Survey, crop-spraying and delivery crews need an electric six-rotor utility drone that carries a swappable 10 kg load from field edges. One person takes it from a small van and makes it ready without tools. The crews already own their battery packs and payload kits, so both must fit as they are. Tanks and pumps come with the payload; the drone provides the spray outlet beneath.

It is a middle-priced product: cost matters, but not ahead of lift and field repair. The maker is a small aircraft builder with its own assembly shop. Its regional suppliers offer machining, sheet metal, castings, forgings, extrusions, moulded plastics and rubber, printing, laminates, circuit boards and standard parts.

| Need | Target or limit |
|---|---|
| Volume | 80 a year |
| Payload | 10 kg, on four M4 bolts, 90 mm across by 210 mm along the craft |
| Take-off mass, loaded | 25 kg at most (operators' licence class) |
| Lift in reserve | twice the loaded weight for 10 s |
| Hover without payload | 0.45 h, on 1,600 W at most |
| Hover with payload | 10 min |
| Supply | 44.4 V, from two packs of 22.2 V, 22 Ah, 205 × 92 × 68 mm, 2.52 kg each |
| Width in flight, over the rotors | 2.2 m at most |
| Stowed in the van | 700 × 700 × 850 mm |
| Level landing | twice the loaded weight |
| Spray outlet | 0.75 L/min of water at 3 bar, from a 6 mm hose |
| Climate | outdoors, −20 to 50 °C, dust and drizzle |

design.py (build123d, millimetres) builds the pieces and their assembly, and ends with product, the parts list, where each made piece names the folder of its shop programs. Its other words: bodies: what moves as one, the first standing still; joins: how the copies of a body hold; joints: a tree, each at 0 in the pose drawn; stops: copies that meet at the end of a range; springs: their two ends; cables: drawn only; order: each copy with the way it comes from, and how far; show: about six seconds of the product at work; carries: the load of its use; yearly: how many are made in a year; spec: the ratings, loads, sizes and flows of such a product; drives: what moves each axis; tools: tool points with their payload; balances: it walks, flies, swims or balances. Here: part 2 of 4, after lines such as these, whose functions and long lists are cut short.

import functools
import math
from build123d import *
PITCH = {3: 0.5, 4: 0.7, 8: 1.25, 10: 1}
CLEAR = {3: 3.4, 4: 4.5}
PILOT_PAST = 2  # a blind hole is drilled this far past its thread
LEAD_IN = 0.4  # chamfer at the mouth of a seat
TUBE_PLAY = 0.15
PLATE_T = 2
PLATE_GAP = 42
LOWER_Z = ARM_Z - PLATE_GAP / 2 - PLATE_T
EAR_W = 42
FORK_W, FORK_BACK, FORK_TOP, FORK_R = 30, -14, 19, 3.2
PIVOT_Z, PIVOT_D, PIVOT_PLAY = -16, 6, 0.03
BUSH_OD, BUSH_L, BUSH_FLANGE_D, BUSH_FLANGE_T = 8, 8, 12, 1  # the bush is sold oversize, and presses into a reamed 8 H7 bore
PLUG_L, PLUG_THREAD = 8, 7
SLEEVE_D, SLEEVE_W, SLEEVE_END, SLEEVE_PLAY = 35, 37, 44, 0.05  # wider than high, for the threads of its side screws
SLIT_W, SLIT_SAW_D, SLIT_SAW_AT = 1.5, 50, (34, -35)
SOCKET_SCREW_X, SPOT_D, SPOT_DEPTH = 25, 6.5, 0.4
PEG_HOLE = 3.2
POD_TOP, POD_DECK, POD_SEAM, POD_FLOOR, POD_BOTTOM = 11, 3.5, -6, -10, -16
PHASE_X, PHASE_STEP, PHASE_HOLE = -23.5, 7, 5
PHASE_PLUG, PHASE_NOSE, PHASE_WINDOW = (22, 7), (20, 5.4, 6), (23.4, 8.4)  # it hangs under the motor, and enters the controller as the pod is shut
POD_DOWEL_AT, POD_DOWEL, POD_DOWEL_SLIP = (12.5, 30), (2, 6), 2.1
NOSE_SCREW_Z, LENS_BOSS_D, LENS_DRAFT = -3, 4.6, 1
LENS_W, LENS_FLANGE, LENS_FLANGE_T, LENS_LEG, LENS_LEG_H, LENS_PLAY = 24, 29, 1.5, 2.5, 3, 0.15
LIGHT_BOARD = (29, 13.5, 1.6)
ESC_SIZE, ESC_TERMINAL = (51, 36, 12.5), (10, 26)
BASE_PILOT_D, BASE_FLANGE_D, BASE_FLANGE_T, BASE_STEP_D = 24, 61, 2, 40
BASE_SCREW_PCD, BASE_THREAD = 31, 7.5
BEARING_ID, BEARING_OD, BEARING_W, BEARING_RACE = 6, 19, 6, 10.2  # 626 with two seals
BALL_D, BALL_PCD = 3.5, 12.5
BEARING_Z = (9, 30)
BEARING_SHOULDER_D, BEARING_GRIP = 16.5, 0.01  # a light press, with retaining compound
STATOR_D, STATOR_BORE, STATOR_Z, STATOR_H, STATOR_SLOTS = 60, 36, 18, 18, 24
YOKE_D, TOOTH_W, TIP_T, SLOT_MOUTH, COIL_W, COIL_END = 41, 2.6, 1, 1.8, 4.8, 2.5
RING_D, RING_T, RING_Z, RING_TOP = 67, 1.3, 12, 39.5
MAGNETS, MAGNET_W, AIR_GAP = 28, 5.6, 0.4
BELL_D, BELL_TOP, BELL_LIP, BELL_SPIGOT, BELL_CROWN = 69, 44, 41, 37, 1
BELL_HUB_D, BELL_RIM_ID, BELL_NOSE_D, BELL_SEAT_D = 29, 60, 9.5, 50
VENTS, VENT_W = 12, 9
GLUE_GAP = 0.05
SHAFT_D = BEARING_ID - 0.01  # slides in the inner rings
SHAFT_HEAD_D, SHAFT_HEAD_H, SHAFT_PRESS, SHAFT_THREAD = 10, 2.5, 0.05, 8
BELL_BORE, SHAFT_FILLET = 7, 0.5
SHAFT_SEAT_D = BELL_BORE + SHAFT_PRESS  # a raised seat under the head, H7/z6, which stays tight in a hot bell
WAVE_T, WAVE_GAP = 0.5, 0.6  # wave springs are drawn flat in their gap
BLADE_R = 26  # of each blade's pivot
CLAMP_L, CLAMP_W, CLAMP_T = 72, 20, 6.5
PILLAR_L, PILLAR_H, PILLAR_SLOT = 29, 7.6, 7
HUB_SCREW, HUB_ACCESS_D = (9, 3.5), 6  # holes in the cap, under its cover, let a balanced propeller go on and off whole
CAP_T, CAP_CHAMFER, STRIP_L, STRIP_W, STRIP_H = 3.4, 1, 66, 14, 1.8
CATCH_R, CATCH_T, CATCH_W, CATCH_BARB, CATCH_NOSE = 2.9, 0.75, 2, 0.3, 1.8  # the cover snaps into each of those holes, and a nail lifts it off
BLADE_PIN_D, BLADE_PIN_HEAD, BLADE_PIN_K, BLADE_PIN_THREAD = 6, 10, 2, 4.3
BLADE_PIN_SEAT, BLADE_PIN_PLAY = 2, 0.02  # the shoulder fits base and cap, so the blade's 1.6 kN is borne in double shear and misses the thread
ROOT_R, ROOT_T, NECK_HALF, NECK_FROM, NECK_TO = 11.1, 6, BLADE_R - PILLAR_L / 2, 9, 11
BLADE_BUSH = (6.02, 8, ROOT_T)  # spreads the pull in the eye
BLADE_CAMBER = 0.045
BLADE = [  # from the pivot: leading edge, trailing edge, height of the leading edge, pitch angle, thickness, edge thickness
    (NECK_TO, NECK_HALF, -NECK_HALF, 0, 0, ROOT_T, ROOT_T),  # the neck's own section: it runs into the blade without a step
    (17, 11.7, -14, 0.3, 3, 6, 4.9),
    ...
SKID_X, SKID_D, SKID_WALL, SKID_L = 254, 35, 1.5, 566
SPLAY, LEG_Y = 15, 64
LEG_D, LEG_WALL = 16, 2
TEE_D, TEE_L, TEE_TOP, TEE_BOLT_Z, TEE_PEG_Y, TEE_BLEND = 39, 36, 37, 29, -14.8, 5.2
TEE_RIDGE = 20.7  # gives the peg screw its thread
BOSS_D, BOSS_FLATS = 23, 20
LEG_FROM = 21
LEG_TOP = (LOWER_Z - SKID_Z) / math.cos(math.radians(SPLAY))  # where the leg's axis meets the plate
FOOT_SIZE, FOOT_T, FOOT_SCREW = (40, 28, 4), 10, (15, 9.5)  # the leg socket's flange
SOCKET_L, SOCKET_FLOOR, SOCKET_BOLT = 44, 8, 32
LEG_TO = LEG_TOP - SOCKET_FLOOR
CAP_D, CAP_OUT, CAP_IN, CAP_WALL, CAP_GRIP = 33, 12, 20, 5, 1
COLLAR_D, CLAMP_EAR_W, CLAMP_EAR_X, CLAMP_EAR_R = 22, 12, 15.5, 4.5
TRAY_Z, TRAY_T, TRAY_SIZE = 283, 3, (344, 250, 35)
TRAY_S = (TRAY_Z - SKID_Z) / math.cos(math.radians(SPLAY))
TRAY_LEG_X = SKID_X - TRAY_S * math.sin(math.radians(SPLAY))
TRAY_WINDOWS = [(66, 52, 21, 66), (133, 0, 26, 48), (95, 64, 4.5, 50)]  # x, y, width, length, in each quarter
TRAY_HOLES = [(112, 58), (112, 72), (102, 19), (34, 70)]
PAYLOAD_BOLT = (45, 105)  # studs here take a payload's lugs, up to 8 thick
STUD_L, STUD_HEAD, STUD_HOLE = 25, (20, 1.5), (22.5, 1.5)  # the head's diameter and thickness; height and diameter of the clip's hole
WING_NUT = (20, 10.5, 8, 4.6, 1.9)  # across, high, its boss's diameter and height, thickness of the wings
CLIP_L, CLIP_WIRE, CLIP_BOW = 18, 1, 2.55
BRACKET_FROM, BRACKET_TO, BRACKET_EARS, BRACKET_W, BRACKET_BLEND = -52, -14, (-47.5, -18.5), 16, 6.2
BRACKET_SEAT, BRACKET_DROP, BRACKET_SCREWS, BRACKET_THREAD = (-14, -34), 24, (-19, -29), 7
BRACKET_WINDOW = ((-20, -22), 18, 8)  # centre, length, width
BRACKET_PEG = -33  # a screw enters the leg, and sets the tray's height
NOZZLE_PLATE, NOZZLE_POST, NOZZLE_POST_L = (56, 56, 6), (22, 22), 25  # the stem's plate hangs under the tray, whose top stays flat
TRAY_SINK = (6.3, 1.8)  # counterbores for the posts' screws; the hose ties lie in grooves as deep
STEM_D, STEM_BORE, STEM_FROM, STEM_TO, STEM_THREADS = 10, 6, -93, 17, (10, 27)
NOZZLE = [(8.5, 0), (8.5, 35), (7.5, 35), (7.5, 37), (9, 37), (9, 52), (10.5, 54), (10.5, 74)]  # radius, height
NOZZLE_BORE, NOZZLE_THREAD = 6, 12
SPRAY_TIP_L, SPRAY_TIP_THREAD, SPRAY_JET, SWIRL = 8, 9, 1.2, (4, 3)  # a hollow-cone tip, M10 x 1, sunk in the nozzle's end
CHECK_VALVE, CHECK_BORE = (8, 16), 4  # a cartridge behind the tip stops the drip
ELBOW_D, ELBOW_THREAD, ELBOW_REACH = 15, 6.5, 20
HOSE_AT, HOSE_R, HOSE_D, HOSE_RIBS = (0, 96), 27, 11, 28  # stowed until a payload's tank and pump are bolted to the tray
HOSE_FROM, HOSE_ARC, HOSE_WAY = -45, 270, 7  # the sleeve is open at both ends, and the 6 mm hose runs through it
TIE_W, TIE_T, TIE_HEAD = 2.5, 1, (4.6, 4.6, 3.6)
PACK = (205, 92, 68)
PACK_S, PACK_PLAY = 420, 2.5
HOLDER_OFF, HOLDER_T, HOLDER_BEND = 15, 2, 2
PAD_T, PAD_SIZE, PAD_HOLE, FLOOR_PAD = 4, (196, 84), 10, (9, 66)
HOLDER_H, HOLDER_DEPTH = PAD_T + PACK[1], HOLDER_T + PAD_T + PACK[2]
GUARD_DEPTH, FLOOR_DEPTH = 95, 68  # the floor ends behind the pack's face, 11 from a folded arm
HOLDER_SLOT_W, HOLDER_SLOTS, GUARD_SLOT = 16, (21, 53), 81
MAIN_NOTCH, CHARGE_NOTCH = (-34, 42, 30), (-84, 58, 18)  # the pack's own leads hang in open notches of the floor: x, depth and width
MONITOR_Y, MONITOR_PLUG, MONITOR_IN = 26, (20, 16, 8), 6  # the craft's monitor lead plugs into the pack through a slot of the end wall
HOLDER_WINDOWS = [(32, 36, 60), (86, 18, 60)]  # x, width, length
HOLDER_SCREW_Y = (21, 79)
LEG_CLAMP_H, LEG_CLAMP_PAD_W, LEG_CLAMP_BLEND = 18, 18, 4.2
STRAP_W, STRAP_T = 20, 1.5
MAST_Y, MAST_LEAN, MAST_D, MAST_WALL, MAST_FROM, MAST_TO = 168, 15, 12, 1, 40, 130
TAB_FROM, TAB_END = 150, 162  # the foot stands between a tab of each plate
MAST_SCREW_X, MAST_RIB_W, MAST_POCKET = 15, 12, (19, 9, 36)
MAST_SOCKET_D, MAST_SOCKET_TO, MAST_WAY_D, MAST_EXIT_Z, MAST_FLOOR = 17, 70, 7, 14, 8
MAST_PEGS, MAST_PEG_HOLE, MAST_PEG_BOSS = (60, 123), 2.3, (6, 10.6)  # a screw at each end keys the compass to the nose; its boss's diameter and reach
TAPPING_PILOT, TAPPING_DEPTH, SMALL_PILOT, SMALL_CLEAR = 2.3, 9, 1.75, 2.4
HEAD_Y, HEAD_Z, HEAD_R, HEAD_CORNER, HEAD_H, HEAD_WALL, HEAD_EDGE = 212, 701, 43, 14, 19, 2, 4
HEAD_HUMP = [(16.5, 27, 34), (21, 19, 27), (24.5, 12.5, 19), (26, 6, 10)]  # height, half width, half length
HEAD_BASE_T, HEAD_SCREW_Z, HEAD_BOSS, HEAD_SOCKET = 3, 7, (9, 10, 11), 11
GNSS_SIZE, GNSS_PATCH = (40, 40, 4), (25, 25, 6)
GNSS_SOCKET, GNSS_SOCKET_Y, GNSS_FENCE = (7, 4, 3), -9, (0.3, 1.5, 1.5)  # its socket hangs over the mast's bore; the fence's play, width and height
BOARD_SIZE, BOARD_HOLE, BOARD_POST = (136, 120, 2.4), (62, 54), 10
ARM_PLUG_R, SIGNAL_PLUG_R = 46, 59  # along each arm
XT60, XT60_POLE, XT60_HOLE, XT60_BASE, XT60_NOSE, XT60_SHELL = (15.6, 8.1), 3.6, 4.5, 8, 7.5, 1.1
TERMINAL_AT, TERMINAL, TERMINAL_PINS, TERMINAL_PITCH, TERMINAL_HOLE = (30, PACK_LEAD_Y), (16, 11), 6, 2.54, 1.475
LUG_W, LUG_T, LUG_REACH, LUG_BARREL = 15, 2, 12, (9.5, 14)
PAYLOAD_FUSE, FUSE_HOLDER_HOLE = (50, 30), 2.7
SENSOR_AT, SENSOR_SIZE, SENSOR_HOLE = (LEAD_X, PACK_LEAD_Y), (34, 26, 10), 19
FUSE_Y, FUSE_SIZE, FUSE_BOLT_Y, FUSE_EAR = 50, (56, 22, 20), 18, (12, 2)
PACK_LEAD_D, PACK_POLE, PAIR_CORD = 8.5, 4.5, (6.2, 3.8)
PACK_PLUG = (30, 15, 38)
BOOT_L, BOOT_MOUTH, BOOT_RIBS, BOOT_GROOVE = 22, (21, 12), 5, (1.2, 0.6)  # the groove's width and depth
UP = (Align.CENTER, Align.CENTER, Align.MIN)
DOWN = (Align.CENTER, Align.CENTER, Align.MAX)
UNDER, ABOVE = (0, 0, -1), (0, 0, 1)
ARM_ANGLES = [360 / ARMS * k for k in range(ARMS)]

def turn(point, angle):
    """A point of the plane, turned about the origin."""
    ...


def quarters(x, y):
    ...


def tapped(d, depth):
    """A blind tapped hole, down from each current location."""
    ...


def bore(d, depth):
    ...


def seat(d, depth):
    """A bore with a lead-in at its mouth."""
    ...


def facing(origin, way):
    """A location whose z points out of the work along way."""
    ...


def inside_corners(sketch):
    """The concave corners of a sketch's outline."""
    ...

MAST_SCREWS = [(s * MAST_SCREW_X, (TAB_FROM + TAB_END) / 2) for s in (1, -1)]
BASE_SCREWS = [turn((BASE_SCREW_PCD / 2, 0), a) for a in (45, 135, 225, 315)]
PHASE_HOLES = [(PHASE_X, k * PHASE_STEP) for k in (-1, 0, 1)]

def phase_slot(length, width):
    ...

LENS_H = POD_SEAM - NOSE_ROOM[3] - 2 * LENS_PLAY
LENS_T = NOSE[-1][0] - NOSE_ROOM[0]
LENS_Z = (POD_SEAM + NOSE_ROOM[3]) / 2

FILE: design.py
def make_lens():
    """z points out of the nose, from the inside of its wall."""
    rise = NOSE_SCREW_Z - LENS_Z
    with BuildPart() as lens:
        Box(LENS_W - 2 * LENS_PLAY, LENS_H, LENS_T, align=UP)
        chamfer(lens.edges().group_by(Axis.Z)[-1], 0.4)
        with BuildSketch():  # flange, with a lug for the screw in the nose
            Rectangle(LENS_FLANGE, LENS_H)
            Rectangle(LENS_BOSS_D, rise, align=(Align.CENTER, Align.MIN))
        extrude(amount=-LENS_FLANGE_T)
        with BuildSketch():  # two legs and the screw's boss carry the light board
            with Locations(*quarters((LENS_FLANGE - LENS_LEG) / 2, 0)):
                Rectangle(LENS_LEG, LENS_H)
            with Locations((0, rise)):
                Circle(LENS_BOSS_D / 2)
        extrude(amount=-LENS_FLANGE_T - LENS_LEG_H, taper=LENS_DRAFT)
        with Locations((0, rise, 0)):
            bore(SMALL_PILOT, LENS_FLANGE_T + LENS_LEG_H)
    return lens.part


def make_light_board():
    with BuildPart() as board:
        Box(*LIGHT_BOARD, align=UP)
    return board.part


def make_speed_controller():
    length, width, height = ESC_SIZE
    with BuildPart() as esc:
        with BuildSketch():  # heat spreader and potted power stage
            RectangleRounded(length, width, 3)
        extrude(amount=height / 2)
        with Locations((PHASE_X, 0, 0)):  # terminal block, with the motor's socket
            Box(*ESC_TERMINAL, height, align=UP)
        extrude(Plane.XY.offset(height) * phase_slot(PHASE_NOSE[0] + 0.2, PHASE_NOSE[1] + 0.2), PHASE_NOSE[2] + 0.3, dir=UNDER, mode=Mode.SUBTRACT)
        with Locations(*[(6, y, height - 4.5) for y in (-10, 0, 10)]):  # link capacitors
            Cylinder(4.5, 24, rotation=(0, 90, 0))
        with Locations((length / 2 - 2.5, 0, 0)):  # light socket
            Box(5, 8, height - 2, align=UP)
    return esc.part


def make_phase_plug():
    mouth = POD_FLOOR + ESC_SIZE[2]
    with BuildPart() as plug:
        extrude(Plane.XY.offset(POD_TOP) * phase_slot(*PHASE_PLUG), POD_TOP - mouth - 0.3, dir=UNDER)
        extrude(Plane.XY.offset(POD_TOP) * phase_slot(*PHASE_NOSE[:2]), POD_TOP - mouth + PHASE_NOSE[2], dir=UNDER)
        chamfer(plug.edges().group_by(Axis.Z)[0], 1)
    return plug.part


# ================================================================ motor

BASE_BOTTOM, BASE_TOP = BEARING_Z[0], BEARING_Z[1] + BEARING_W


def make_motor_base():
    with BuildPart() as base:
        for d, z0, z1 in ((BASE_PILOT_D - SLEEVE_PLAY, BASE_BOTTOM, POD_TOP), (BASE_FLANGE_D, POD_TOP, POD_TOP + BASE_FLANGE_T),
                          (BASE_STEP_D, POD_TOP, STATOR_Z), (STATOR_BORE - GLUE_GAP, STATOR_Z, BASE_TOP)):
            with Locations((0, 0, z0)):
                Cylinder(d / 2, z1 - z0, align=UP)
        with Locations((0, 0, BASE_TOP)):
            bore(BEARING_SHOULDER_D, BASE_TOP - BASE_BOTTOM)
        with Locations((0, 0, BASE_TOP), facing((0, 0, BASE_BOTTOM), (0, 0, -1))):
            bore(BEARING_OD - BEARING_GRIP, BEARING_W)
        chamfer(base.edges().group_by(Axis.Z)[0] + base.edges().group_by(Axis.Z)[-1], 0.4)
        with Locations(*[facing((x, y, POD_TOP), (0, 0, -1)) for x, y in BASE_SCREWS]):
            tapped(3, BASE_THREAD)
        with Locations(*[(x, y, POD_TOP + BASE_FLANGE_T) for x, y in PHASE_HOLES]):
            bore(PHASE_HOLE, BASE_FLANGE_T)
    return base.part


def make_stator():
    with BuildPart() as stator:
        with BuildSketch(Plane.XY.offset(STATOR_Z)):  # laminations: tooth tips, teeth and yoke
            Circle(STATOR_D / 2)
            Circle(STATOR_D / 2 - TIP_T, mode=Mode.SUBTRACT)
            with PolarLocations(STATOR_D / 2, STATOR_SLOTS, 180 / STATOR_SLOTS):
                Rectangle(3 * TIP_T, SLOT_MOUTH, mode=Mode.SUBTRACT)
            with PolarLocations((STATOR_D + YOKE_D) / 4 - TIP_T / 2, STATOR_SLOTS):
                Rectangle((STATOR_D - YOKE_D) / 2, TOOTH_W)
            Circle(YOKE_D / 2)
            Circle(STATOR_BORE / 2, mode=Mode.SUBTRACT)
        extrude(amount=STATOR_H)
        with PolarLocations((STATOR_D + YOKE_D) / 4 - TIP_T / 2, STATOR_SLOTS):  # coils
            with Locations((0, 0, STATOR_Z + STATOR_H / 2)):
                Box((STATOR_D - YOKE_D) / 2 - 2 * TIP_T, COIL_W, STATOR_H + 2 * COIL_END)
    return stator.part


def make_magnet_ring():
    inner = STATOR_D / 2 + AIR_GAP
    with BuildPart() as ring:
        with BuildSketch(Plane.XY.offset(RING_Z)):
            Circle(RING_D / 2)
            Circle(RING_D / 2 - RING_T, mode=Mode.SUBTRACT)
        extrude(amount=RING_TOP - RING_Z)
        with BuildSketch(Plane.XY.offset(STATOR_Z)):
            with PolarLocations(inner, MAGNETS):
                Rectangle(RING_D / 2 - RING_T / 2 - inner, MAGNET_W, align=(Align.MIN, Align.CENTER))
        extrude(amount=STATOR_H)
    return ring.part


BELL_SPIGOT_D = RING_D - 2 * RING_T - GLUE_GAP
BELL_NOSE_Z = BASE_TOP + WAVE_GAP
BELL_OUTSIDE = [(BELL_NOSE_D / 2, BELL_NOSE_Z), (BELL_NOSE_D / 2, BELL_SPIGOT), (BELL_SPIGOT_D / 2 - 0.3, BELL_SPIGOT), (BELL_SPIGOT_D / 2, BELL_SPIGOT + 0.3),
                (BELL_SPIGOT_D / 2, RING_TOP), (RING_D / 2, RING_TOP), (RING_D / 2, BELL_LIP), (BELL_D / 2, BELL_LIP),
                (BELL_D / 2, BELL_TOP - BELL_CROWN - 0.5), (BELL_D / 2 - 0.5, BELL_TOP - BELL_CROWN), (BELL_SEAT_D / 2, BELL_TOP)]


def make_bell():
    with BuildPart() as bell:
        with BuildSketch(Plane.XZ):
            Polygon((0, BELL_NOSE_Z), *BELL_OUTSIDE, (0, BELL_TOP), align=None)
        revolve(axis=Axis.Z)
        with BuildSketch(Plane.XY.offset(BELL_SPIGOT)):  # room for the coils, and cooling slots under the lip
            Circle(BELL_RIM_ID / 2)
            with PolarLocations(BELL_RIM_ID / 2, VENTS):
                Rectangle(BELL_D - BELL_RIM_ID + 2, VENT_W)
            Circle(BELL_HUB_D / 2, mode=Mode.SUBTRACT)
        extrude(amount=BELL_LIP - BELL_SPIGOT, mode=Mode.SUBTRACT)
        with Locations((0, 0, BELL_TOP)):
            bore(BELL_BORE, BELL_TOP - BELL_NOSE_Z)
        with Locations(*[(x, y, BELL_TOP) for x, y in quarters(*HUB_SCREW)]):
            bore(3, BELL_TOP - BELL_SPIGOT)
    return bell.part


SHAFT_STEP_R, SHAFT_STEP_Z = SHAFT_D / 2 + SHAFT_FILLET, BELL_NOSE_Z + SHAFT_FILLET
SHAFT_SEAT = [(SHAFT_STEP_R, SHAFT_STEP_Z), (SHAFT_SEAT_D / 2, SHAFT_STEP_Z + LEAD_IN), (SHAFT_SEAT_D / 2, BELL_TOP)]


def make_motor_shaft():
    with BuildPart() as shaft:
        with Locations((0, 0, BELL_TOP)):
            Cylinder(SHAFT_D / 2, BELL_TOP - BASE_BOTTOM, align=DOWN)
            Cylinder((SHAFT_HEAD_D - SLEEVE_PLAY) / 2, SHAFT_HEAD_H, align=UP)  # the head centres the propeller
        with BuildSketch(Plane.XZ):  # seat, with a fillet to the journal and a tapered lead
            Polygon((0, BELL_NOSE_Z), (SHAFT_STEP_R, BELL_NOSE_Z), *SHAFT_SEAT, (0, BELL_TOP), align=None)
            with Locations((SHAFT_STEP_R, BELL_NOSE_Z)):
                Circle(SHAFT_FILLET, mode=Mode.SUBTRACT)
        revolve(axis=Axis.Z)
        chamfer([shaft.edges().group_by(Axis.Z)[k][0] for k in (0, -1)], 0.4)
        with Locations(facing((0, 0, BASE_BOTTOM), (0, 0, -1))):
            tapped(3, SHAFT_THREAD)
    return shaft.part


# ================================================================ propeller

def make_clamp_base():
    with BuildPart() as base:
        with BuildSketch():
            SlotOverall(CLAMP_L, CLAMP_W)
        extrude(amount=CLAMP_T)
        with BuildSketch(Plane.XY.offset(CLAMP_T)):  # the pillar's end walls stop the blades
            Rectangle(PILLAR_L, CLAMP_W)
            with Locations(*quarters(HUB_SCREW[0], 0)):
                Rectangle(PILLAR_SLOT, CLAMP_W, mode=Mode.SUBTRACT)
        extrude(amount=PILLAR_H)
        Cylinder(SHAFT_HEAD_D / 2, SHAFT_HEAD_H + 0.5, align=UP, mode=Mode.SUBTRACT)
        with Locations(*[(x, y, CLAMP_T) for x, y in quarters(*HUB_SCREW)]):
            bore(CLEAR[3], CLAMP_T)
        with Locations((BLADE_R, 0, CLAMP_T), (-BLADE_R, 0, CLAMP_T)):
            seat(BLADE_PIN_D, BLADE_PIN_SEAT)
            bore(4, CLAMP_T)
    return base.part


def make_clamp_cap():
    with BuildPart() as cap:
        with BuildSketch():
            SlotOverall(CLAMP_L, CLAMP_W)
        extrude(amount=CAP_T)
        chamfer(cap.edges().group_by(Axis.Z)[-1], CAP_CHAMFER)
        with Locations((BLADE_R, 0, CAP_T), (-BLADE_R, 0, CAP_T)):
            bore(BLADE_PIN_D, CAP_T)
        with Locations(*[(x, y, CAP_T) for x, y in quarters(*HUB_SCREW)]):
            bore(HUB_ACCESS_D, CAP_T)
    return cap.part


def cover_catch():
    """A finger at the +x side of a hole in the cap; its barb is sloped both ways."""
    rim = HUB_ACCESS_D / 2
    with BuildPart() as catch:
        with BuildSketch(Plane.XZ):
            Polygon((0, 0), (CATCH_R, 0), (CATCH_R, rim - CATCH_R - CAP_T), (rim + CATCH_BARB, -CAP_T - CATCH_BARB), (CATCH_R, -CAP_T - CATCH_NOSE), (0, -CAP_T - CATCH_NOSE), align=None)
        revolve(axis=Axis.Z)
        with Locations((CATCH_R - CATCH_T, 0, 0)):
            Box(rim, CATCH_W, CAP_T + CATCH_NOSE, align=(Align.MIN, Align.CENTER, Align.MAX), mode=Mode.INTERSECT)
    return catch.part


def make_hub_cover():
    """z = 0 on the cap."""
    catch = cover_catch()
    with BuildPart() as cover:
        with BuildSketch():
            SlotOverall(STRIP_L, STRIP_W)
        extrude(amount=STRIP_H)
        fillet(cover.edges().group_by(Axis.Z)[-1], STRIP_H / 3)
        with Locations((BLADE_R, 0, STRIP_H), (-BLADE_R, 0, STRIP_H)):
            bore(BLADE_PIN_HEAD + 0.5, STRIP_H)
        with Locations(*[Rot(0, 0, a) * Pos(HUB_SCREW[0], s * HUB_SCREW[1]) for a in (0, 180) for s in (1, -1)]):
            add(catch)
    return cover.part


def camber_line(row, hand):
    """Points of one blade section from the leading to the trailing edge: y, z and half the thickness."""
    x, lead, trail, lead_z, angle, thick, edge = row
    chord, points = lead - trail, []
    for u in (0, 0.05, 0.15, 0.3, 0.5, 0.7, 0.87, 1):
        fullness = 2.6 * math.sqrt(u) * (1 - u)
        arch = BLADE_CAMBER * chord * 4 * u * (1 - u) * min(1, angle / 6)
        points.append((hand * (lead - u * chord), lead_z - u * chord * math.tan(math.radians(angle)) + arch, (edge + (thick - edge) * fullness) / 2))
    return points


def blade_section(row, hand):
    line = camber_line(row, hand)
    upper, lower = [[(y, z + s * t) for y, z, t in line] for s in (1, -1)]
    with BuildSketch(Plane.YZ.offset(row[0])) as section:
        with BuildLine():
            for face in (upper, lower):
                add(Edge.make_spline([Vector(*p) for p in face], parameters=list(range(len(face)))))
            Line(upper[0], lower[0])
            Line(upper[-1], lower[-1])
        make_face()
    return section.sketch


def blade(hand):
    with BuildPart() as part:
        with BuildSketch():
            Circle(ROOT_R)
            Polygon((0, -ROOT_R), (NECK_FROM, -NECK_HALF), (NECK_TO, -NECK_HALF), (NECK_TO, NECK_HALF), (NECK_FROM, NECK_HALF), (0, ROOT_R), align=None)
        extrude(amount=ROOT_T / 2, both=True)
        loft([blade_section(row, hand) for row in BLADE])
        Cylinder(BLADE_BUSH[1] / 2 + GLUE_GAP, ROOT_T, mode=Mode.SUBTRACT)
    return part.part


def make_anticlockwise_blade():
    return blade(1)


def make_clockwise_blade():
    with BuildPart() as part:
        add(blade(1))
        mirror(about=Plane.XZ, mode=Mode.REPLACE)
    return part.part


# ================================================================ landing gear

def boss_section(rotation=0):
    """A leg's socket: round, with flats for the cross bolt."""
    with BuildSketch() as section:
        Circle(BOSS_D / 2)
        Rectangle(BOSS_FLATS, BOSS_D + 2, rotation=rotation, mode=Mode.INTERSECT)
    return section.sketch


LEG_AXIS = Plane.XY.rotated((0, -SPLAY, 0))


def make_leg_socket():
    """z = 0 on the plate's underside, x outward."""
    with BuildPart() as socket:
        with BuildSketch():
            RectangleRounded(*FOOT_SIZE)
        extrude(amount=-2 * FOOT_T)
        split(bisect_by=LEG_AXIS.offset(-FOOT_T), keep=Keep.TOP)
        extrude(LEG_AXIS.offset(-SOCKET_L) * boss_section(90), SOCKET_L - FOOT_T, dir=LEG_AXIS.z_dir)
        with Locations(LEG_AXIS.offset(-SOCKET_L).location * Rot(180, 0, 0)):
            seat(LEG_D + TUBE_PLAY, SOCKET_L - SOCKET_FLOOR)
        with Locations(LEG_AXIS.offset(-SOCKET_BOLT).location):
            Cylinder(PEG_HOLE / 2, BOSS_D, rotation=(90, 0, 0), mode=Mode.SUBTRACT)
        with Locations(*quarters(*FOOT_SCREW)):
            bore(4, 1.5 * FOOT_T)
    return socket.part


LEG_HOLES = [(TEE_BOLT_Z, (1, 0, 0)), (LEG_TOP - SOCKET_BOLT, (0, 1, 0))]
LEG_PEG = ((0, -LEG_D / 2, TRAY_S + BRACKET_PEG), (0, -1, 0))


def make_leg():
    with BuildPart() as leg:
        with BuildSketch(Plane.XY.offset(LEG_FROM)):
            Circle(LEG_D / 2)
            Circle(LEG_D / 2 - LEG_WALL, mode=Mode.SUBTRACT)
        extrude(amount=LEG_TO - LEG_FROM)
        with Locations(*[facing((0, 0, z), way) for z, way in LEG_HOLES]):
            Cylinder(PEG_HOLE / 2, 2 * LEG_D, mode=Mode.SUBTRACT)
        with Locations(facing(*LEG_PEG)):
            bore(PEG_HOLE, LEG_D / 2)
    return leg.part


def make_tee():
    with BuildPart() as tee:
        with BuildSketch(Plane.XZ) as ring:
            Circle(TEE_D / 2)
            Rectangle(BOSS_FLATS, TEE_RIDGE, align=(Align.CENTER, Align.MIN))
            fillet(inside_corners(ring), TEE_BLEND)
        extrude(amount=TEE_L / 2, both=True)
        extrude(Plane.XY.offset(TEE_RIDGE) * boss_section(), TEE_TOP - TEE_RIDGE, dir=(0, 0, 1))
        with Locations(*[facing((0, s * TEE_L / 2, 0), (0, s, 0)) for s in (1, -1)]):
            seat(SKID_D + TUBE_PLAY, TEE_L)
        with Locations((0, 0, TEE_TOP)):
            seat(LEG_D + TUBE_PLAY, TEE_TOP - LEG_FROM)
        with Locations((0, 0, TEE_BOLT_Z)):
            Cylinder(PEG_HOLE / 2, BOSS_D, rotation=(0, 90, 0), mode=Mode.SUBTRACT)
        with Locations((0, TEE_PEG_Y, TEE_RIDGE)):
            bore(3, TEE_RIDGE)
    return tee.part


SKID_HOLES = [y + TEE_PEG_Y for y in (-LEG_Y, LEG_Y)]


def make_skid():
    with BuildPart() as skid:
        with BuildSketch(Plane.XZ):
            Circle(SKID_D / 2)
            Circle(SKID_D / 2 - SKID_WALL, mode=Mode.SUBTRACT)
        extrude(amount=SKID_L / 2, both=True)
        with Locations(*[(0, y, SKID_D / 2) for y in SKID_HOLES]):
            bore(PEG_HOLE, SKID_D / 2)
    return skid.part


CAP_PLUG_D = SKID_D - 2 * SKID_WALL + CAP_GRIP


def make_skid_cap():
    with BuildPart() as cap:
        Cylinder(CAP_D / 2 + 0.5, CAP_OUT, align=UP)
        fillet(cap.edges().group_by(Axis.Z)[-1], 3)
        Cylinder(CAP_PLUG_D / 2, CAP_IN, align=DOWN)
        chamfer(cap.edges().group_by(Axis.Z)[0], 1)
        with Locations((0, 0, CAP_OUT - CAP_WALL)):
            bore(CAP_PLUG_D - 2 * CAP_WALL, CAP_OUT + CAP_IN)
    return cap.part


def collar_section(ear_way, arm_to, arm_w, blend):
    """A slit collar round a leg: an ear on one side for the screws, an arm on the other."""
    with BuildSketch() as section:
        Circle(COLLAR_D / 2)
        for reach, width in ((ear_way * (CLAMP_EAR_X + CLAMP_EAR_R), CLAMP_EAR_W), (arm_to, arm_w)):
            with Locations((reach / 2, 0)):
                Rectangle(abs(reach), width)
        fillet(inside_corners(section), blend)
    return section.sketch


def on_tray(x, z=0):
    """A place given level and plumb from the leg at the tray's underside, in the leg's coordinates."""
    return turn((x, z), -SPLAY)


def bracket_side():
    inner, outer = -COLLAR_D / 2 - 1, COLLAR_D / 2 + 1
    with BuildSketch() as side:
        Polygon((outer, BRACKET_FROM), (outer, BRACKET_TO), (on_tray(BRACKET_SEAT[0])[0], BRACKET_TO), on_tray(BRACKET_SEAT[0]), on_tray(BRACKET_SEAT[1]),
                on_tray(BRACKET_SEAT[1], -BRACKET_DROP), (inner, BRACKET_FROM), align=None)
        with Locations(*[((outer + CLAMP_EAR_X) / 2 - CLAMP_EAR_R / 2, z) for z in BRACKET_EARS]):
            SlotOverall(CLAMP_EAR_X - outer + 3 * CLAMP_EAR_R, 2 * CLAMP_EAR_R)
        fillet(inside_corners(side), FORK_R)
        with Locations(BRACKET_WINDOW[0]):
            SlotOverall(*BRACKET_WINDOW[1:], rotation=90, mode=Mode.SUBTRACT)
    return side.sketch


def make_tray_bracket():
    with BuildPart() as bracket:
        extrude(Plane.XY.offset(BRACKET_FROM) * collar_section(1, 1.5 * BRACKET_SEAT[1], BRACKET_W, BRACKET_BLEND), -1.5 * BRACKET_FROM, dir=(0, 0, 1))
        extrude(Plane.XZ * bracket_side(), COLLAR_D, both=True, mode=Mode.INTERSECT)
        with Locations(facing((0, 0, BRACKET_FROM), (0, 0, -1))):
            seat(LEG_D + TUBE_PLAY, BRACKET_TO - BRACKET_FROM)
        with Locations((COLLAR_D / 2 + CLAMP_EAR_R, 0, 0)):
            Box(COLLAR_D, SLIT_W, -BRACKET_FROM, align=DOWN, mode=Mode.SUBTRACT)
        with Locations(*[facing((CLAMP_EAR_X, -CLAMP_EAR_W / 2, z), (0, -1, 0)) for z in BRACKET_EARS]):
            bore(3, CLAMP_EAR_W)
            bore(CLEAR[3], CLAMP_EAR_W / 2)
        with Locations(*[facing((on_tray(x)[0], 0, on_tray(x)[1]), (on_tray(0, 1)[0], 0, on_tray(0, 1)[1])) for x in BRACKET_SCREWS]):
            tapped(3, BRACKET_THREAD)
        with Locations(facing((0, -COLLAR_D / 2, BRACKET_PEG), (0, -1, 0))):
            bore(SPOT_D, SPOT_DEPTH)
            bore(3, COLLAR_D / 2)
    return bracket.part


HOSE_TIES = [(HOSE_AT[0] + s * HOSE_R, HOSE_AT[1]) for s in (1, -1)]
TRAY_SCREWS = [p for x in BRACKET_SCREWS for p in quarters(TRAY_LEG_X + x, LEG_Y)]

def make_tray():
    with BuildPart() as tray:
        with BuildSketch():
            RectangleRounded(*TRAY_SIZE)
            for x, y, width, length in TRAY_WINDOWS:
                with Locations(*quarters(x, y)):
                    RectangleRounded(width, length, min(4, width / 2 - 0.2), mode=Mode.SUBTRACT)
            with Locations(*TRAY_SCREWS):
                Circle(CLEAR[3] / 2, mode=Mode.SUBTRACT)
            with Locations(*[p for hole in (*TRAY_HOLES, PAYLOAD_BOLT) for p in quarters(*hole)]):
                Circle(CLEAR[4] / 2, mode=Mode.SUBTRACT)
            with Locations(*HOSE_TIES), GridLocations(HOSE_D + TIE_T, 0, 2, 1):
                Circle(CLEAR[3] / 2, mode=Mode.SUBTRACT)
            with Locations(*quarters(*NOZZLE_POST)):
                Circle(CLEAR[3] / 2, mode=Mode.SUBTRACT)
        extrude(amount=TRAY_T)
        with Locations(*[(x, y, TRAY_T) for x, y in quarters(*NOZZLE_POST)]):
            bore(*TRAY_SINK)
        with Locations(*[(x, y, TRAY_T) for x, y in HOSE_TIES]):
            Box(HOSE_D + TIE_T, TIE_W + 0.5, TRAY_SINK[1], align=DOWN, mode=Mode.SUBTRACT)
    return tray.part


def make_payload_stud():
    """z = 0 on the tray's underside, where the head is glued."""
    across, thick = STUD_HEAD
    with BuildPart() as stud:
        Cylinder(across / 2, thick, align=DOWN)
        Cylinder(2, STUD_L, align=UP)
        chamfer(stud.edges().group_by(Axis.Z)[-1], 0.45)
        with Locations((0, 0, STUD_HOLE[0])):
            Cylinder(STUD_HOLE[1] / 2, 8, rotation=(0, 90, 0), mode=Mode.SUBTRACT)
    return stud.part


def make_wing_nut():
    across, high, boss_d, boss_h, thick = WING_NUT
    half = [(boss_d / 2, 1), (across / 2, 0.6 * high), (across / 2, high), (0.38 * across, high), (boss_d / 2 - 1, boss_h)]
    with BuildPart() as nut:
        with BuildSketch(Plane.XZ):
            Polygon(*half, *[(-x, z) for x, z in half[::-1]], align=None)
        extrude(amount=thick / 2, both=True)
        Cylinder(boss_d / 2, boss_h, align=UP)
        Cylinder(2, 3 * high, mode=Mode.SUBTRACT)
    return nut.part


def make_payload_clip():
    """A hairpin: one leg lies along x through the stud, the other beside it."""
    with BuildPart() as clip:
        with BuildSketch():
            with Locations((0, CLIP_BOW / 2)):
                SlotOverall(CLIP_L, CLIP_BOW + CLIP_WIRE)
                SlotOverall(CLIP_L - 2 * CLIP_WIRE, CLIP_BOW - CLIP_WIRE, mode=Mode.SUBTRACT)
            with Locations((-CLIP_L / 2, 0)):
                Rectangle(CLIP_L / 2, CLIP_L, mode=Mode.SUBTRACT)
        extrude(amount=CLIP_WIRE / 2, both=True)
    return clip.part


def make_nozzle_plate():
    with BuildPart() as plate:
        with BuildSketch():
            RectangleRounded(*NOZZLE_PLATE)
            with Locations(*quarters(*NOZZLE_POST)):
                Circle(CLEAR[3] / 2, mode=Mode.SUBTRACT)
            Circle(STEM_D / 2 + 0.25, mode=Mode.SUBTRACT)
        extrude(amount=TRAY_T)
    return plate.part


def make_nozzle_stem():
    """z = 0 on its plate's underside."""
    with BuildPart() as stem:
        with Locations((0, 0, STEM_FROM)):
            Cylinder(STEM_D / 2, STEM_TO - STEM_FROM, align=UP)
        chamfer(stem.edges().filter_by(GeomType.CIRCLE), 0.6)
        with Locations((0, 0, STEM_TO)):
            bore(STEM_BORE, STEM_TO - STEM_FROM)
    return stem.part


NOZZLE_H = NOZZLE[-1][1]


def make_nozzle():
    with BuildPart() as nozzle:
        with BuildSketch(Plane.XZ):
            Polygon((0, 0), *NOZZLE, (0, NOZZLE_H), align=None)
        revolve(axis=Axis.Z)
        chamfer(nozzle.edges().group_by(Axis.Z)[0], 2)
        chamfer(nozzle.edges().group_by(Axis.Z)[-1], 1)
        with Locations((0, 0, NOZZLE_H)):
            Cylinder(STEM_D / 2, NOZZLE_THREAD, align=DOWN, mode=Mode.SUBTRACT)
            bore(STEM_D - PITCH[10], NOZZLE_THREAD + 2 * PILOT_PAST)
            bore(NOZZLE_BORE, NOZZLE_H)
        with Locations(facing((0, 0, 0), UNDER)):
            bore(STEM_D, SPRAY_TIP_THREAD)
            bore(STEM_D - PITCH[10], SPRAY_TIP_THREAD + PILOT_PAST)
            bore(CHECK_VALVE[0], SPRAY_TIP_L + CHECK_VALVE[1])
    return nozzle.part


def make_spray_tip():
    with BuildPart() as tip:
        Cylinder(STEM_D / 2, SPRAY_TIP_L, align=UP)
        with Locations((0, 0, SPRAY_TIP_L)):  # the swirl chamber narrows to the jet; the swirl core in it is left undrawn
            bore(*SWIRL)
            bore(SPRAY_JET, SPRAY_TIP_L)
        with Locations((0, 0, SPRAY_TIP_L - SWIRL[1])):
            Cone(SPRAY_JET / 2, SWIRL[0] / 2, SWIRL[0] / 2, align=DOWN, mode=Mode.SUBTRACT)
        with BuildSketch():  # key socket, which the cone of spray clears
            RegularPolygon(3, 6, major_radius=False)
        extrude(amount=2, mode=Mode.SUBTRACT)
    return tip.part


# ================================================================ packs

def make_leg_clamp():
    with BuildPart() as clamp:
        extrude(collar_section(-1, HOLDER_OFF, LEG_CLAMP_PAD_W, LEG_CLAMP_BLEND), LEG_CLAMP_H / 2, both=True)
        with Locations(*[facing((0, 0, s * LEG_CLAMP_H / 2), (0, 0, s)) for s in (1, -1)]):
            seat(LEG_D + TUBE_PLAY, LEG_CLAMP_H)
        with Locations((-COLLAR_D / 2 - CLAMP_EAR_R, 0, 0)):
            Box(COLLAR_D, SLIT_W, LEG_CLAMP_H, mode=Mode.SUBTRACT)
        with Locations(facing((-CLAMP_EAR_X, -CLAMP_EAR_W / 2, 0), (0, -1, 0))):
            bore(3, CLAMP_EAR_W)
            bore(CLEAR[3], CLAMP_EAR_W / 2)
        with Locations(facing((HOLDER_OFF, 0, 0), (1, 0, 0))):
            bore(4, HOLDER_OFF)
    return clamp.part


HOLDER_HALF = PACK[0] / 2 + PACK_PLAY - HOLDER_BEND  # of the back, between its bends
HOLDER_SCREWS = [(x, y) for x in (-LEG_Y, LEG_Y) for y in HOLDER_SCREW_Y]
WALL_FROM = HOLDER_T + HOLDER_BEND  # where the walls leave their bends


def holder_back():
    with BuildSketch() as back:
        with Locations((0, HOLDER_BEND)):
            Rectangle(2 * HOLDER_HALF, HOLDER_H - HOLDER_BEND, align=(Align.CENTER, Align.MIN))
        for x, width, length in HOLDER_WINDOWS:
            with Locations((x, HOLDER_H / 2), (-x, HOLDER_H / 2)):
                RectangleRounded(width, length, 5, mode=Mode.SUBTRACT)
        with Locations(*HOLDER_SCREWS):
            Circle(CLEAR[4] / 2, mode=Mode.SUBTRACT)
    return back.sketch


def lead_notches():
    """Open toward the pack's way out; x along the floor, y out from the back."""
    with BuildSketch() as notches:
        for x, y, width in (MAIN_NOTCH, CHARGE_NOTCH):
            with Locations((x, y - HOLDER_SLOT_W / 2 - PAD_T)):
                RectangleRounded(width, HOLDER_DEPTH, 6, align=(Align.CENTER, Align.MIN))
    return notches.sketch


def holder_wall(width, depth, slots):
    """One wall, x along its bend and y out from the back."""
    with BuildSketch() as wall:
        with Locations((0, WALL_FROM)):
            Rectangle(width, depth - WALL_FROM, align=(Align.CENTER, Align.MIN))
        fillet(wall.vertices().group_by(Axis.Y)[-1], 8)
        if slots:
            with Locations(*[(0, y) for y in slots]):
                RectangleRounded(width - 18, HOLDER_SLOT_W, 4, mode=Mode.SUBTRACT)
        else:  # the floor
            add(lead_notches(), mode=Mode.SUBTRACT)
    return wall.sketch


HOLDER_WALLS = [  # middle of the bend's start, the way that the wall lies from there, width, depth, slots
    ((0, HOLDER_BEND), (0, -1), 2 * HOLDER_HALF, FLOOR_DEPTH, ()),
    ((HOLDER_HALF, (HOLDER_H + HOLDER_BEND) / 2), (1, 0), HOLDER_H - HOLDER_BEND, HOLDER_DEPTH, HOLDER_SLOTS),
    ((-HOLDER_HALF, (HOLDER_H + HOLDER_BEND) / 2), (-1, 0), HOLDER_H - HOLDER_BEND, GUARD_DEPTH, (*HOLDER_SLOTS, GUARD_SLOT)),
]


def make_battery_holder():
    with BuildPart() as holder:
        extrude(holder_back(), HOLDER_T)
        for at, way, width, depth, slots in HOLDER_WALLS:
            out, along = Vector(*way), Vector(-way[1], way[0])
            with BuildSketch(Plane(origin=Vector(*at, WALL_FROM), x_dir=out, z_dir=-along)):
                Circle(WALL_FROM)
                Circle(HOLDER_BEND, mode=Mode.SUBTRACT)
                Rectangle(WALL_FROM, WALL_FROM, align=(Align.MIN, Align.MAX), mode=Mode.INTERSECT)
            extrude(amount=width / 2, both=True)
            extrude(Plane(origin=Vector(*at) + out * HOLDER_BEND, x_dir=along, z_dir=out) * holder_wall(width, depth, slots), HOLDER_T, dir=out)
    return holder.part


def make_battery_pad():
    with BuildPart() as pad:
        with BuildSketch():
            with Locations((0, (HOLDER_H + HOLDER_BEND) / 2)):
                RectangleRounded(*PAD_SIZE, 5)
            with Locations(*HOLDER_SCREWS):
                Circle(PAD_HOLE / 2, mode=Mode.SUBTRACT)
        extrude(amount=PAD_T)
    return pad.part


def make_floor_pad():
    """x along the holder's floor, y out from its back."""
    with BuildPart() as pad:
        with BuildSketch():
            with Locations((0, sum(FLOOR_PAD) / 2)):
                RectangleRounded(2 * HOLDER_HALF - PAD_T, FLOOR_PAD[1] - FLOOR_PAD[0], 5)
            add(lead_notches(), mode=Mode.SUBTRACT)
        extrude(amount=PAD_T)
    return pad.part


def make_pack():
    with BuildPart() as pack:
        Box(*PACK, align=(Align.CENTER, Align.MIN, Align.MIN))
        fillet(pack.edges(), 4)
        with Locations((PACK[0] / 2, MONITOR_Y - PAD_T, HOLDER_SLOTS[0] - HOLDER_T - PAD_T)):  # monitor socket
            Box(2 * MONITOR_IN, *MONITOR_PLUG[1:], mode=Mode.SUBTRACT)
    return pack.part


def make_monitor_plug():
    """x = 0 on the pack's end; the lead leaves toward +y."""
    with BuildPart() as plug:
        with Locations((-MONITOR_IN, 0, 0)):
            Box(*MONITOR_PLUG, align=(Align.MIN, Align.CENTER, Align.CENTER))
        chamfer(plug.edges().group_by(Axis.X)[0] + plug.edges().group_by(Axis.X)[-1], 0.8)
    return plug.part


def make_strap():
    with BuildPart() as strap:
        with BuildSketch(Plane.YZ):
            loop = Polygon((-HOLDER_T, 0), (HOLDER_H, 0), (HOLDER_H, HOLDER_DEPTH), (PAD_T + 2.7, HOLDER_DEPTH), (-HOLDER_T, FLOOR_DEPTH), align=None)
            offset(amount=STRAP_T)
            add(loop, mode=Mode.SUBTRACT)
        extrude(amount=STRAP_W / 2, both=True)
        with Locations((0, HOLDER_H / 2, HOLDER_DEPTH + STRAP_T)):  # buckle
            Box(STRAP_W + 4, 6, STRAP_T, align=UP)
    return strap.part


# ================================================================ antenna

MAST_AXIS = Plane.XY.rotated((-MAST_LEAN, 0, 0))
MAST_PLACE = Pos(0, MAST_Y, LOWER_Z + PLATE_T)
HEAD_PLACE = Pos(0, HEAD_Y, HEAD_Z)
HEAD_FLAT = HEAD_R * math.cos(math.radians(30))
HEAD_SCREW_ANGLES = (30, 210)
MAST_HEAD_D = MAST_SOCKET_D + 2
MAST_PEG_PLACES = [facing((MAST_PEG_BOSS[1], 0, z), (1, 0, 0)) for z in MAST_PEGS]


def mast_peg(place):
    with Locations(place):
        Cylinder(MAST_PEG_BOSS[0] / 2, MAST_PEG_BOSS[1] - MAST_D / 2 - 1, align=DOWN)
        bore(SMALL_PILOT, MAST_D / 2)


def make_mast_foot():
    with BuildPart() as foot:
        with Locations(MAST_AXIS.offset(-MAST_SOCKET_D).location):
            Cylinder(MAST_SOCKET_D / 2, MAST_SOCKET_TO + MAST_SOCKET_D, align=UP)
        split(bisect_by=Plane.XY, keep=Keep.TOP)
        with Locations((0, (TAB_FROM + TAB_END) / 2 - MAST_Y, 0)):  # the block between the tabs closes its window in the canopy
            Box(EAR_W, TAB_END - TAB_FROM, PLATE_GAP, align=UP)
        with BuildSketch(Plane.YZ):  # rib
            Polygon((TAB_END - MAST_Y, 0), (0, 0), (PLATE_GAP * math.tan(math.radians(MAST_LEAN)), PLATE_GAP), (TAB_END - MAST_Y, PLATE_GAP), align=None)
        extrude(amount=MAST_RIB_W / 2, both=True)
        with Locations((0, TAB_FROM - MAST_Y + MAST_POCKET[1] / 2, PLATE_GAP / 2)):
            Box(*MAST_POCKET, mode=Mode.SUBTRACT)
        with Locations(*[facing((x, y - MAST_Y, z), (0, 0, s)) for x, y in MAST_SCREWS for z, s in ((0, -1), (PLATE_GAP, 1))]):
            bore(TAPPING_PILOT, TAPPING_DEPTH)
        with Locations(MAST_AXIS.offset(MAST_SOCKET_TO).location):
            bore(MAST_D + 0.3, MAST_SOCKET_TO - MAST_FROM)
            bore(MAST_D - 2 * MAST_WALL, MAST_SOCKET_TO - MAST_FLOOR)
        with BuildSketch(Plane.XZ.offset(-MAST_WAY_D / 2)):  # the lead leaves toward the body
            with Locations((0, MAST_EXIT_Z + MAST_WAY_D / 2)):
                SlotOverall(3 * MAST_WAY_D, MAST_WAY_D, rotation=90)
        extrude(amount=MAST_SOCKET_D, mode=Mode.SUBTRACT)
        mast_peg(MAST_AXIS.location * MAST_PEG_PLACES[0])
    return foot.part


def make_mast():
    with BuildPart() as mast:
        with BuildSketch(Plane.XY.offset(MAST_FROM)):
            Circle(MAST_D / 2)
            Circle(MAST_D / 2 - MAST_WALL, mode=Mode.SUBTRACT)
        extrude(amount=MAST_TO - MAST_FROM)
        with Locations(*[facing((MAST_D / 2, 0, z), (1, 0, 0)) for z in MAST_PEGS]):
            bore(MAST_PEG_HOLE, MAST_D / 2)
    return mast.part


def head_plan(inset):
    with BuildSketch() as plan:
        RegularPolygon(HEAD_FLAT - inset, 6, major_radius=False)
        fillet(plan.vertices(), HEAD_CORNER - inset)
    return plan.sketch


def head_form(inset):
    with BuildPart() as form:
        extrude(head_plan(inset), HEAD_H - inset)
        fillet(form.edges().group_by(Axis.Z)[-1], HEAD_EDGE - inset)
        for z, half_w, half_l in HEAD_HUMP:
            with BuildSketch(Plane.XY.offset(z - inset)):
                Ellipse(half_w - inset, half_l - inset)
        loft()
    return form.part


def make_antenna_cap():
    with BuildPart() as cap:
        add(head_form(0))
        add(head_form(HEAD_WALL), mode=Mode.SUBTRACT)
        with Locations(*[facing((*turn((HEAD_FLAT, 0), a), HEAD_SCREW_Z), (*turn((1, 0), a), 0)) for a in HEAD_SCREW_ANGLES]):
            bore(PEG_HOLE, HEAD_WALL)
    return cap.part


def make_antenna_base():
    mast_end = HEAD_PLACE.inverse() * MAST_PLACE * MAST_AXIS.offset(MAST_TO).location
    with BuildPart() as base:
        with Locations(mast_end * Pos(0, 0, -HEAD_SOCKET)):
            Cylinder(MAST_HEAD_D / 2, 2 * HEAD_SOCKET, align=UP)
        split(bisect_by=Plane.XY.offset(HEAD_BASE_T), keep=Keep.BOTTOM)
        extrude(head_plan(HEAD_WALL + 0.3), HEAD_BASE_T)
        with PolarLocations(HEAD_FLAT - HEAD_WALL - HEAD_BOSS[0] / 2, 2, HEAD_SCREW_ANGLES[0]):
            Box(*HEAD_BOSS, align=UP)
        play, width, height = GNSS_FENCE
        with Locations((0, 0, HEAD_BASE_T)):  # the fence squares the compass with the craft
            Box(GNSS_SIZE[0] + 2 * (play + width), GNSS_SIZE[1] + 2 * (play + width), height, align=UP)
            Box(GNSS_SIZE[0] + 2 * play, GNSS_SIZE[1] + 2 * play, HEAD_H, align=UP, mode=Mode.SUBTRACT)
        with Locations(*[facing((*turn((HEAD_FLAT - HEAD_WALL, 0), a), HEAD_SCREW_Z), (*turn((1, 0), a), 0)) for a in HEAD_SCREW_ANGLES]):
            bore(TAPPING_PILOT, TAPPING_DEPTH)
        with Locations(mast_end):
            bore(MAST_D + 0.3, HEAD_SOCKET)
            Cylinder(MAST_D / 2 - MAST_WALL, 2 * HEAD_SOCKET, mode=Mode.SUBTRACT)
        mast_peg(mast_end * Pos(0, 0, -MAST_TO) * MAST_PEG_PLACES[1])
    return base.part


def make_satellite_receiver():
    with BuildPart() as module:
        Box(*GNSS_SIZE, align=UP)
        with Locations((0, 0, GNSS_SIZE[2])):
            Box(*GNSS_PATCH, align=UP)
        with Locations((0, GNSS_SOCKET_Y, 0)):
            Box(*GNSS_SOCKET, align=DOWN)
    return module.part


# ================================================================ electronics

def make_power_board():
    with BuildPart() as board:
        with BuildSketch():
            RectangleRounded(*BOARD_SIZE[:2], 6)
            with Locations(*quarters(*BOARD_HOLE)):
                Circle(PEG_HOLE / 2, mode=Mode.SUBTRACT)
            with Locations(*[turn((ARM_PLUG_R, s * XT60_POLE), a) for a in ARM_ANGLES for s in (1, -1)]):
                Circle(XT60_HOLE / 2, mode=Mode.SUBTRACT)
            with Locations(TERMINAL_AT, turn(TERMINAL_AT, 180)), GridLocations(TERMINAL_PITCH, TERMINAL_PITCH, TERMINAL_PINS, TERMINAL_PINS):
                Circle(TERMINAL_HOLE / 2, mode=Mode.SUBTRACT)
            with Locations(PAYLOAD_FUSE, turn(PAYLOAD_FUSE, 180)):  # under the fuse holders
                Circle(FUSE_HOLDER_HOLE / 2, mode=Mode.SUBTRACT)
        extrude(amount=BOARD_SIZE[2])
    return board.part


def plug_section(width, thick):
    """Keyed by the two chamfers at one end."""
    with BuildSketch() as section:
        Rectangle(width, thick)
        chamfer(section.vertices().group_by(Axis.X)[-1], thick / 3.5)
    return section.sketch


XT60_CORE = [size - 2 * XT60_SHELL for size in XT60]
ARM_PLUG_TOP = 2 * XT60_BASE + XT60_NOSE


def make_arm_outlet():
    """z = 0 on the board."""
    with BuildPart() as outlet:
        extrude(plug_section(*XT60), XT60_BASE)
        extrude(plug_section(*XT60_CORE), XT60_BASE + XT60_NOSE)
        chamfer(outlet.edges().group_by(Axis.Z)[-1], 0.5)
    return outlet.part


def make_arm_plug():
    with BuildPart() as plug:
        extrude(Plane.XY.offset(XT60_BASE) * plug_section(*XT60), ARM_PLUG_TOP - XT60_BASE)
        extrude(plug_section(*XT60_CORE), XT60_BASE + XT60_NOSE, mode=Mode.SUBTRACT)
    return plug.part


def make_pack_terminal():
    """A brass block; its pins in the board are left undrawn"""
    with BuildPart() as terminal:
        Box(TERMINAL[0], *TERMINAL, align=UP)
        with Locations((0, 0, TERMINAL[1])):
            bore(8, TERMINAL[1] - 1)
    return terminal.part


def make_pack_lug():
    """z = 0 on the terminal; the lead leaves along x."""
    across, length = LUG_BARREL
    with BuildPart() as lug:
        with BuildSketch():
            with Locations(((LUG_REACH - LUG_W / 2) / 2 + 1, 0)):
                SlotOverall(LUG_REACH + LUG_W / 2 + 2, LUG_W)
            Circle(8.4 / 2, mode=Mode.SUBTRACT)
        extrude(amount=LUG_T)
        with Locations(facing((LUG_REACH, 0, across / 2), (1, 0, 0))):
            Cylinder(across / 2, length, align=UP)
    return lug.part


def make_cased_unit(size, sockets):
    """A board in its case, with a row of sockets in each end."""
    with BuildPart() as unit:
        with BuildSketch():
            RectangleRounded(*size[:2], 3)
        extrude(amount=size[2])
        chamfer(unit.edges().group_by(Axis.Z)[-1], 1.5)
        with Locations(*[((k - (sockets - 1) / 2) * 12, s * size[1] / 2, size[2] / 2) for k in range(sockets) for s in (1, -1)]):
            Box(9, 6, 4.5, mode=Mode.SUBTRACT)
    return unit.part


def make_current_sensor():
    with BuildPart() as sensor:
        with BuildSketch():
            RectangleRounded(*SENSOR_SIZE[:2], 2)
            Circle(SENSOR_HOLE / 2, mode=Mode.SUBTRACT)
        extrude(amount=SENSOR_SIZE[2])
    return sensor.part


def make_hose_elbow():
    """z = 0 on the stem's end."""
    with BuildPart() as elbow:
        Cylinder(ELBOW_D / 2, 2 * ELBOW_THREAD)
        with Locations(facing((0, 0, 1), (0, 1, 0))):
            Cylinder(HOSE_D / 2, ELBOW_REACH, align=UP)
            Cylinder(STEM_BORE / 2, ELBOW_REACH, align=UP, mode=Mode.SUBTRACT)
        bore(STEM_D, ELBOW_THREAD)
        Cylinder(STEM_BORE / 2, 8, mode=Mode.SUBTRACT)
    return elbow.part


def make_plug(width, thick, length, tail=True):
    """A keyed two-pole plug along z, with a tapering tail where its leads enter."""
    with BuildPart() as plug:
        extrude(plug_section(width, thick), length / 2, both=True)
        with Locations((0, 0, -length / 8)):  # the seam between its halves
            Box(width + 2, thick + 2, 0.8, mode=Mode.SUBTRACT)
            Box(width - 5, thick - 3, 0.8)
        if tail:
            for z, size in ((0, 1), (thick, 0.7)):
                with BuildSketch(Plane.XY.offset(length / 2 + z)):
                    SlotOverall((width - 2) * size, (thick - 1) * size)
            loft()
    return plug.part


def make_plug_boot():
    """z = 0 on the pack plug's end."""
    root = (PACK_PLUG[0] - 1, PACK_PLUG[1] - 1)
    groove, depth = BOOT_GROOVE
    with BuildPart() as boot:
        for z, size in ((0, root), (BOOT_L, BOOT_MOUTH)):
            with BuildSketch(Plane.XY.offset(z)):
                SlotOverall(*size)
        loft()
        for k in range(1, BOOT_RIBS):
            with BuildSketch(Plane.XY.offset(k * BOOT_L / BOOT_RIBS)):
                Rectangle(*PACK_PLUG[:2])
                SlotOverall(*[a + (b - a) * k / BOOT_RIBS - 2 * depth for a, b in zip(root, BOOT_MOUTH)], mode=Mode.SUBTRACT)
            extrude(amount=groove / 2, both=True, mode=Mode.SUBTRACT)
        with BuildSketch():
            SlotCenterToCenter(2 * PACK_POLE, PACK_LEAD_D)
        extrude(amount=BOOT_L, mode=Mode.SUBTRACT)
    return boot.part


def make_hose_coil():
    with BuildPart() as coil:
        with BuildSketch(Plane.XZ.rotated((0, 0, HOSE_FROM))):
            with Locations((HOSE_R, HOSE_D / 2)):
                Circle(HOSE_D / 2 - 1)
                Circle(HOSE_WAY / 2, mode=Mode.SUBTRACT)
        revolve(axis=Axis.Z, revolution_arc=HOSE_ARC)
        with Locations((0, 0, HOSE_D / 2)), PolarLocations(HOSE_R, HOSE_RIBS, HOSE_FROM, HOSE_ARC, endpoint=True):
            Cylinder(HOSE_D / 2, 2.2, rotation=(90, 0, 0))
            Cylinder(HOSE_WAY / 2 + 0.3, 2.2, rotation=(90, 0, 0), mode=Mode.SUBTRACT)
    return coil.part


def make_hose_tie():
    """Round the hose and through the tray; z = 0 on the tray's underside, and z points down to the hose."""
    with BuildPart() as tie:
        with BuildSketch(Plane.XZ):
            for grown, mode in ((TIE_T, Mode.ADD), (0, Mode.SUBTRACT)):
                with Locations((0, HOSE_D / 2)):
                    Circle(HOSE_D / 2 + grown, mode=mode)
                    Rectangle(HOSE_D + 2 * grown, HOSE_D / 2 + TRAY_T - TRAY_SINK[1] + grown, align=(Align.CENTER, Align.MAX), mode=mode)
        extrude(amount=TIE_W / 2, both=True)
        with Locations((0, 0, HOSE_D)):
            Box(*TIE_HEAD, align=UP)
    return tie.part


def make_main_fuse():
    """The fuse in its covered holder, hanging from z = 0."""
    with BuildPart() as fuse:
        Box(*FUSE_SIZE, align=DOWN)
        fillet(fuse.edges().group_by(Axis.Z)[0], 3)
        with BuildSketch():
            SlotCenterToCenter(2 * FUSE_BOLT_Y, FUSE_EAR[0], rotation=90)
            with Locations(*quarters(0, FUSE_BOLT_Y)):
                Circle(CLEAR[4] / 2, mode=Mode.SUBTRACT)
        extrude(amount=-FUSE_EAR[1])
    return fuse.part


# ================================================================ standard parts

SCREW_HEADS = {"ISO7380": {3: (5.7, 1.65, 2), 4: (7.6, 2.2, 2.5), 8: (14, 4.4, 5)}, "ISO4762": {3: (5.5, 3, 2.5)}}  # across, high, key
LOCK_NUTS = {3: (5.5, 2.4, 4), 4: (7, 3.2, 5)}  # across flats, hexagon, over all


def key_socket(z, key, depth):
    with BuildSketch(Plane.XY.offset(z)) as hexagon:
        RegularPolygon(key / 2, 6, major_radius=False)
    extrude(hexagon.sketch, -depth, mode=Mode.SUBTRACT)


@functools.cache
def make_screw(standard, d, length):
    across, high, key = SCREW_HEADS[standard][d]
    with BuildPart() as screw:
        with BuildSketch(Plane.XZ):
            with BuildLine():
                Polyline((key * 0.6, high), (0, high), (0, -length), (0.38 * d, -length), (d / 2, 0.12 * d - length), (d / 2, 0), (across / 2, 0), (across / 2, 0.15 * high))
                if standard == "ISO7380":
                    RadiusArc((across / 2, 0.15 * high), (key * 0.6, high), -0.55 * across)
                else:
                    Polyline((across / 2, 0.15 * high), (across / 2, 0.9 * high), (across / 2 - 0.25, high), (key * 0.6, high))
            make_face()
        revolve(axis=Axis.Z)
        key_socket(high, key, 0.55 * high)
    return screw.part


def make_tapping_screw(d, length, across, high):
    with BuildPart() as screw:
        Cylinder(across / 2, high, align=UP)
        fillet(screw.edges().group_by(Axis.Z)[-1], 0.55 * high)
        Cylinder(d / 2, length, align=DOWN)
        key_socket(high, 0.7 * d, 0.55 * high)
    return screw.part


def make_dowel():
    with BuildPart() as dowel:
        Cylinder(POD_DOWEL[0] / 2, POD_DOWEL[1], align=UP)
        chamfer(dowel.edges().filter_by(GeomType.CIRCLE), 0.2)
    return dowel.part


def make_set_screw():
    with BuildPart() as screw:
        Cylinder(2, PLUG_L, align=DOWN)
        chamfer(screw.edges().group_by(Axis.Z)[0], 0.45)
        key_socket(0, 2, 1.5)
    return screw.part


def make_blade_pin():
    shoulder = BLADE_PIN_SEAT + PILLAR_H + CAP_T
    with BuildPart() as pin:
        with Locations((0, 0, shoulder)):
            Cylinder(BLADE_PIN_HEAD / 2, BLADE_PIN_K, align=UP)
        chamfer(pin.edges().group_by(Axis.Z)[-1], 0.5)
        Cylinder((BLADE_PIN_D - BLADE_PIN_PLAY) / 2, shoulder, align=UP)
        Cylinder(2, BLADE_PIN_THREAD, align=DOWN)
        key_socket(shoulder + BLADE_PIN_K, 3, 1.8)
    return pin.part


@functools.cache
def make_lock_nut(d):
    flats, hexagon, high = LOCK_NUTS[d]
    with BuildPart() as nut:
        with BuildSketch():
            RegularPolygon(flats / 2, 6, major_radius=False)
        extrude(amount=hexagon)
        Cylinder(flats / 2 - 0.15, high, align=UP)
        chamfer(nut.edges().group_by(Axis.Z)[-1], 0.4)
        Cylinder(d / 2, high, align=UP, mode=Mode.SUBTRACT)
    return nut.part


def make_hexagon(flats, high, d):
    """A thin nut, or a standoff that is tapped right through."""
    with BuildPart() as part:
        with BuildSketch():
            RegularPolygon(flats / 2, 6, major_radius=False)
            Circle(d / 2, mode=Mode.SUBTRACT)
        extrude(amount=high)
    return part.part


@functools.cache
def make_ring(inner, outer, high):
    """A washer."""
    with BuildPart() as ring:
        Cylinder(outer / 2, high, align=UP)
        Cylinder(inner / 2, high, align=UP, mode=Mode.SUBTRACT)
    return ring.part


def make_outer_ring():
    with BuildPart() as ring:
        Cylinder(BEARING_OD / 2, BEARING_W, align=UP)
        Cylinder(BEARING_SHOULDER_D / 2 - 0.4, BEARING_W, align=UP, mode=Mode.SUBTRACT)
        with Locations((0, 0, BEARING_W / 2)):  # seals, set back from the faces
            Cylinder(BEARING_SHOULDER_D / 2, BEARING_W - 0.6)
        Cylinder(BEARING_RACE / 2 + 0.05, BEARING_W, align=UP, mode=Mode.SUBTRACT)
        with Locations((0, 0, BEARING_W / 2)):  # the row of balls as one ring
            Torus(BALL_PCD / 2, BALL_D / 2)
    return ring.part


def make_inner_ring():
    with BuildPart() as ring:
        add(make_ring(BEARING_ID, BEARING_RACE, BEARING_W))
        with Locations((0, 0, BEARING_W / 2)):  # raceway
            Torus(BALL_PCD / 2, BALL_D / 2 + 0.02, mode=Mode.SUBTRACT)
    return ring.part


def make_bush(flanged):
    with BuildPart() as bush:
        Cylinder(BUSH_OD / 2, BUSH_L - BUSH_FLANGE_T * flanged, align=DOWN)
        chamfer(bush.edges().group_by(Axis.Z)[0], 0.3)
        if flanged:
            Cylinder(BUSH_FLANGE_D / 2, BUSH_FLANGE_T, align=UP)
        Cylinder(PIVOT_D / 2, 2 * BUSH_L, mode=Mode.SUBTRACT)
    return bush.part
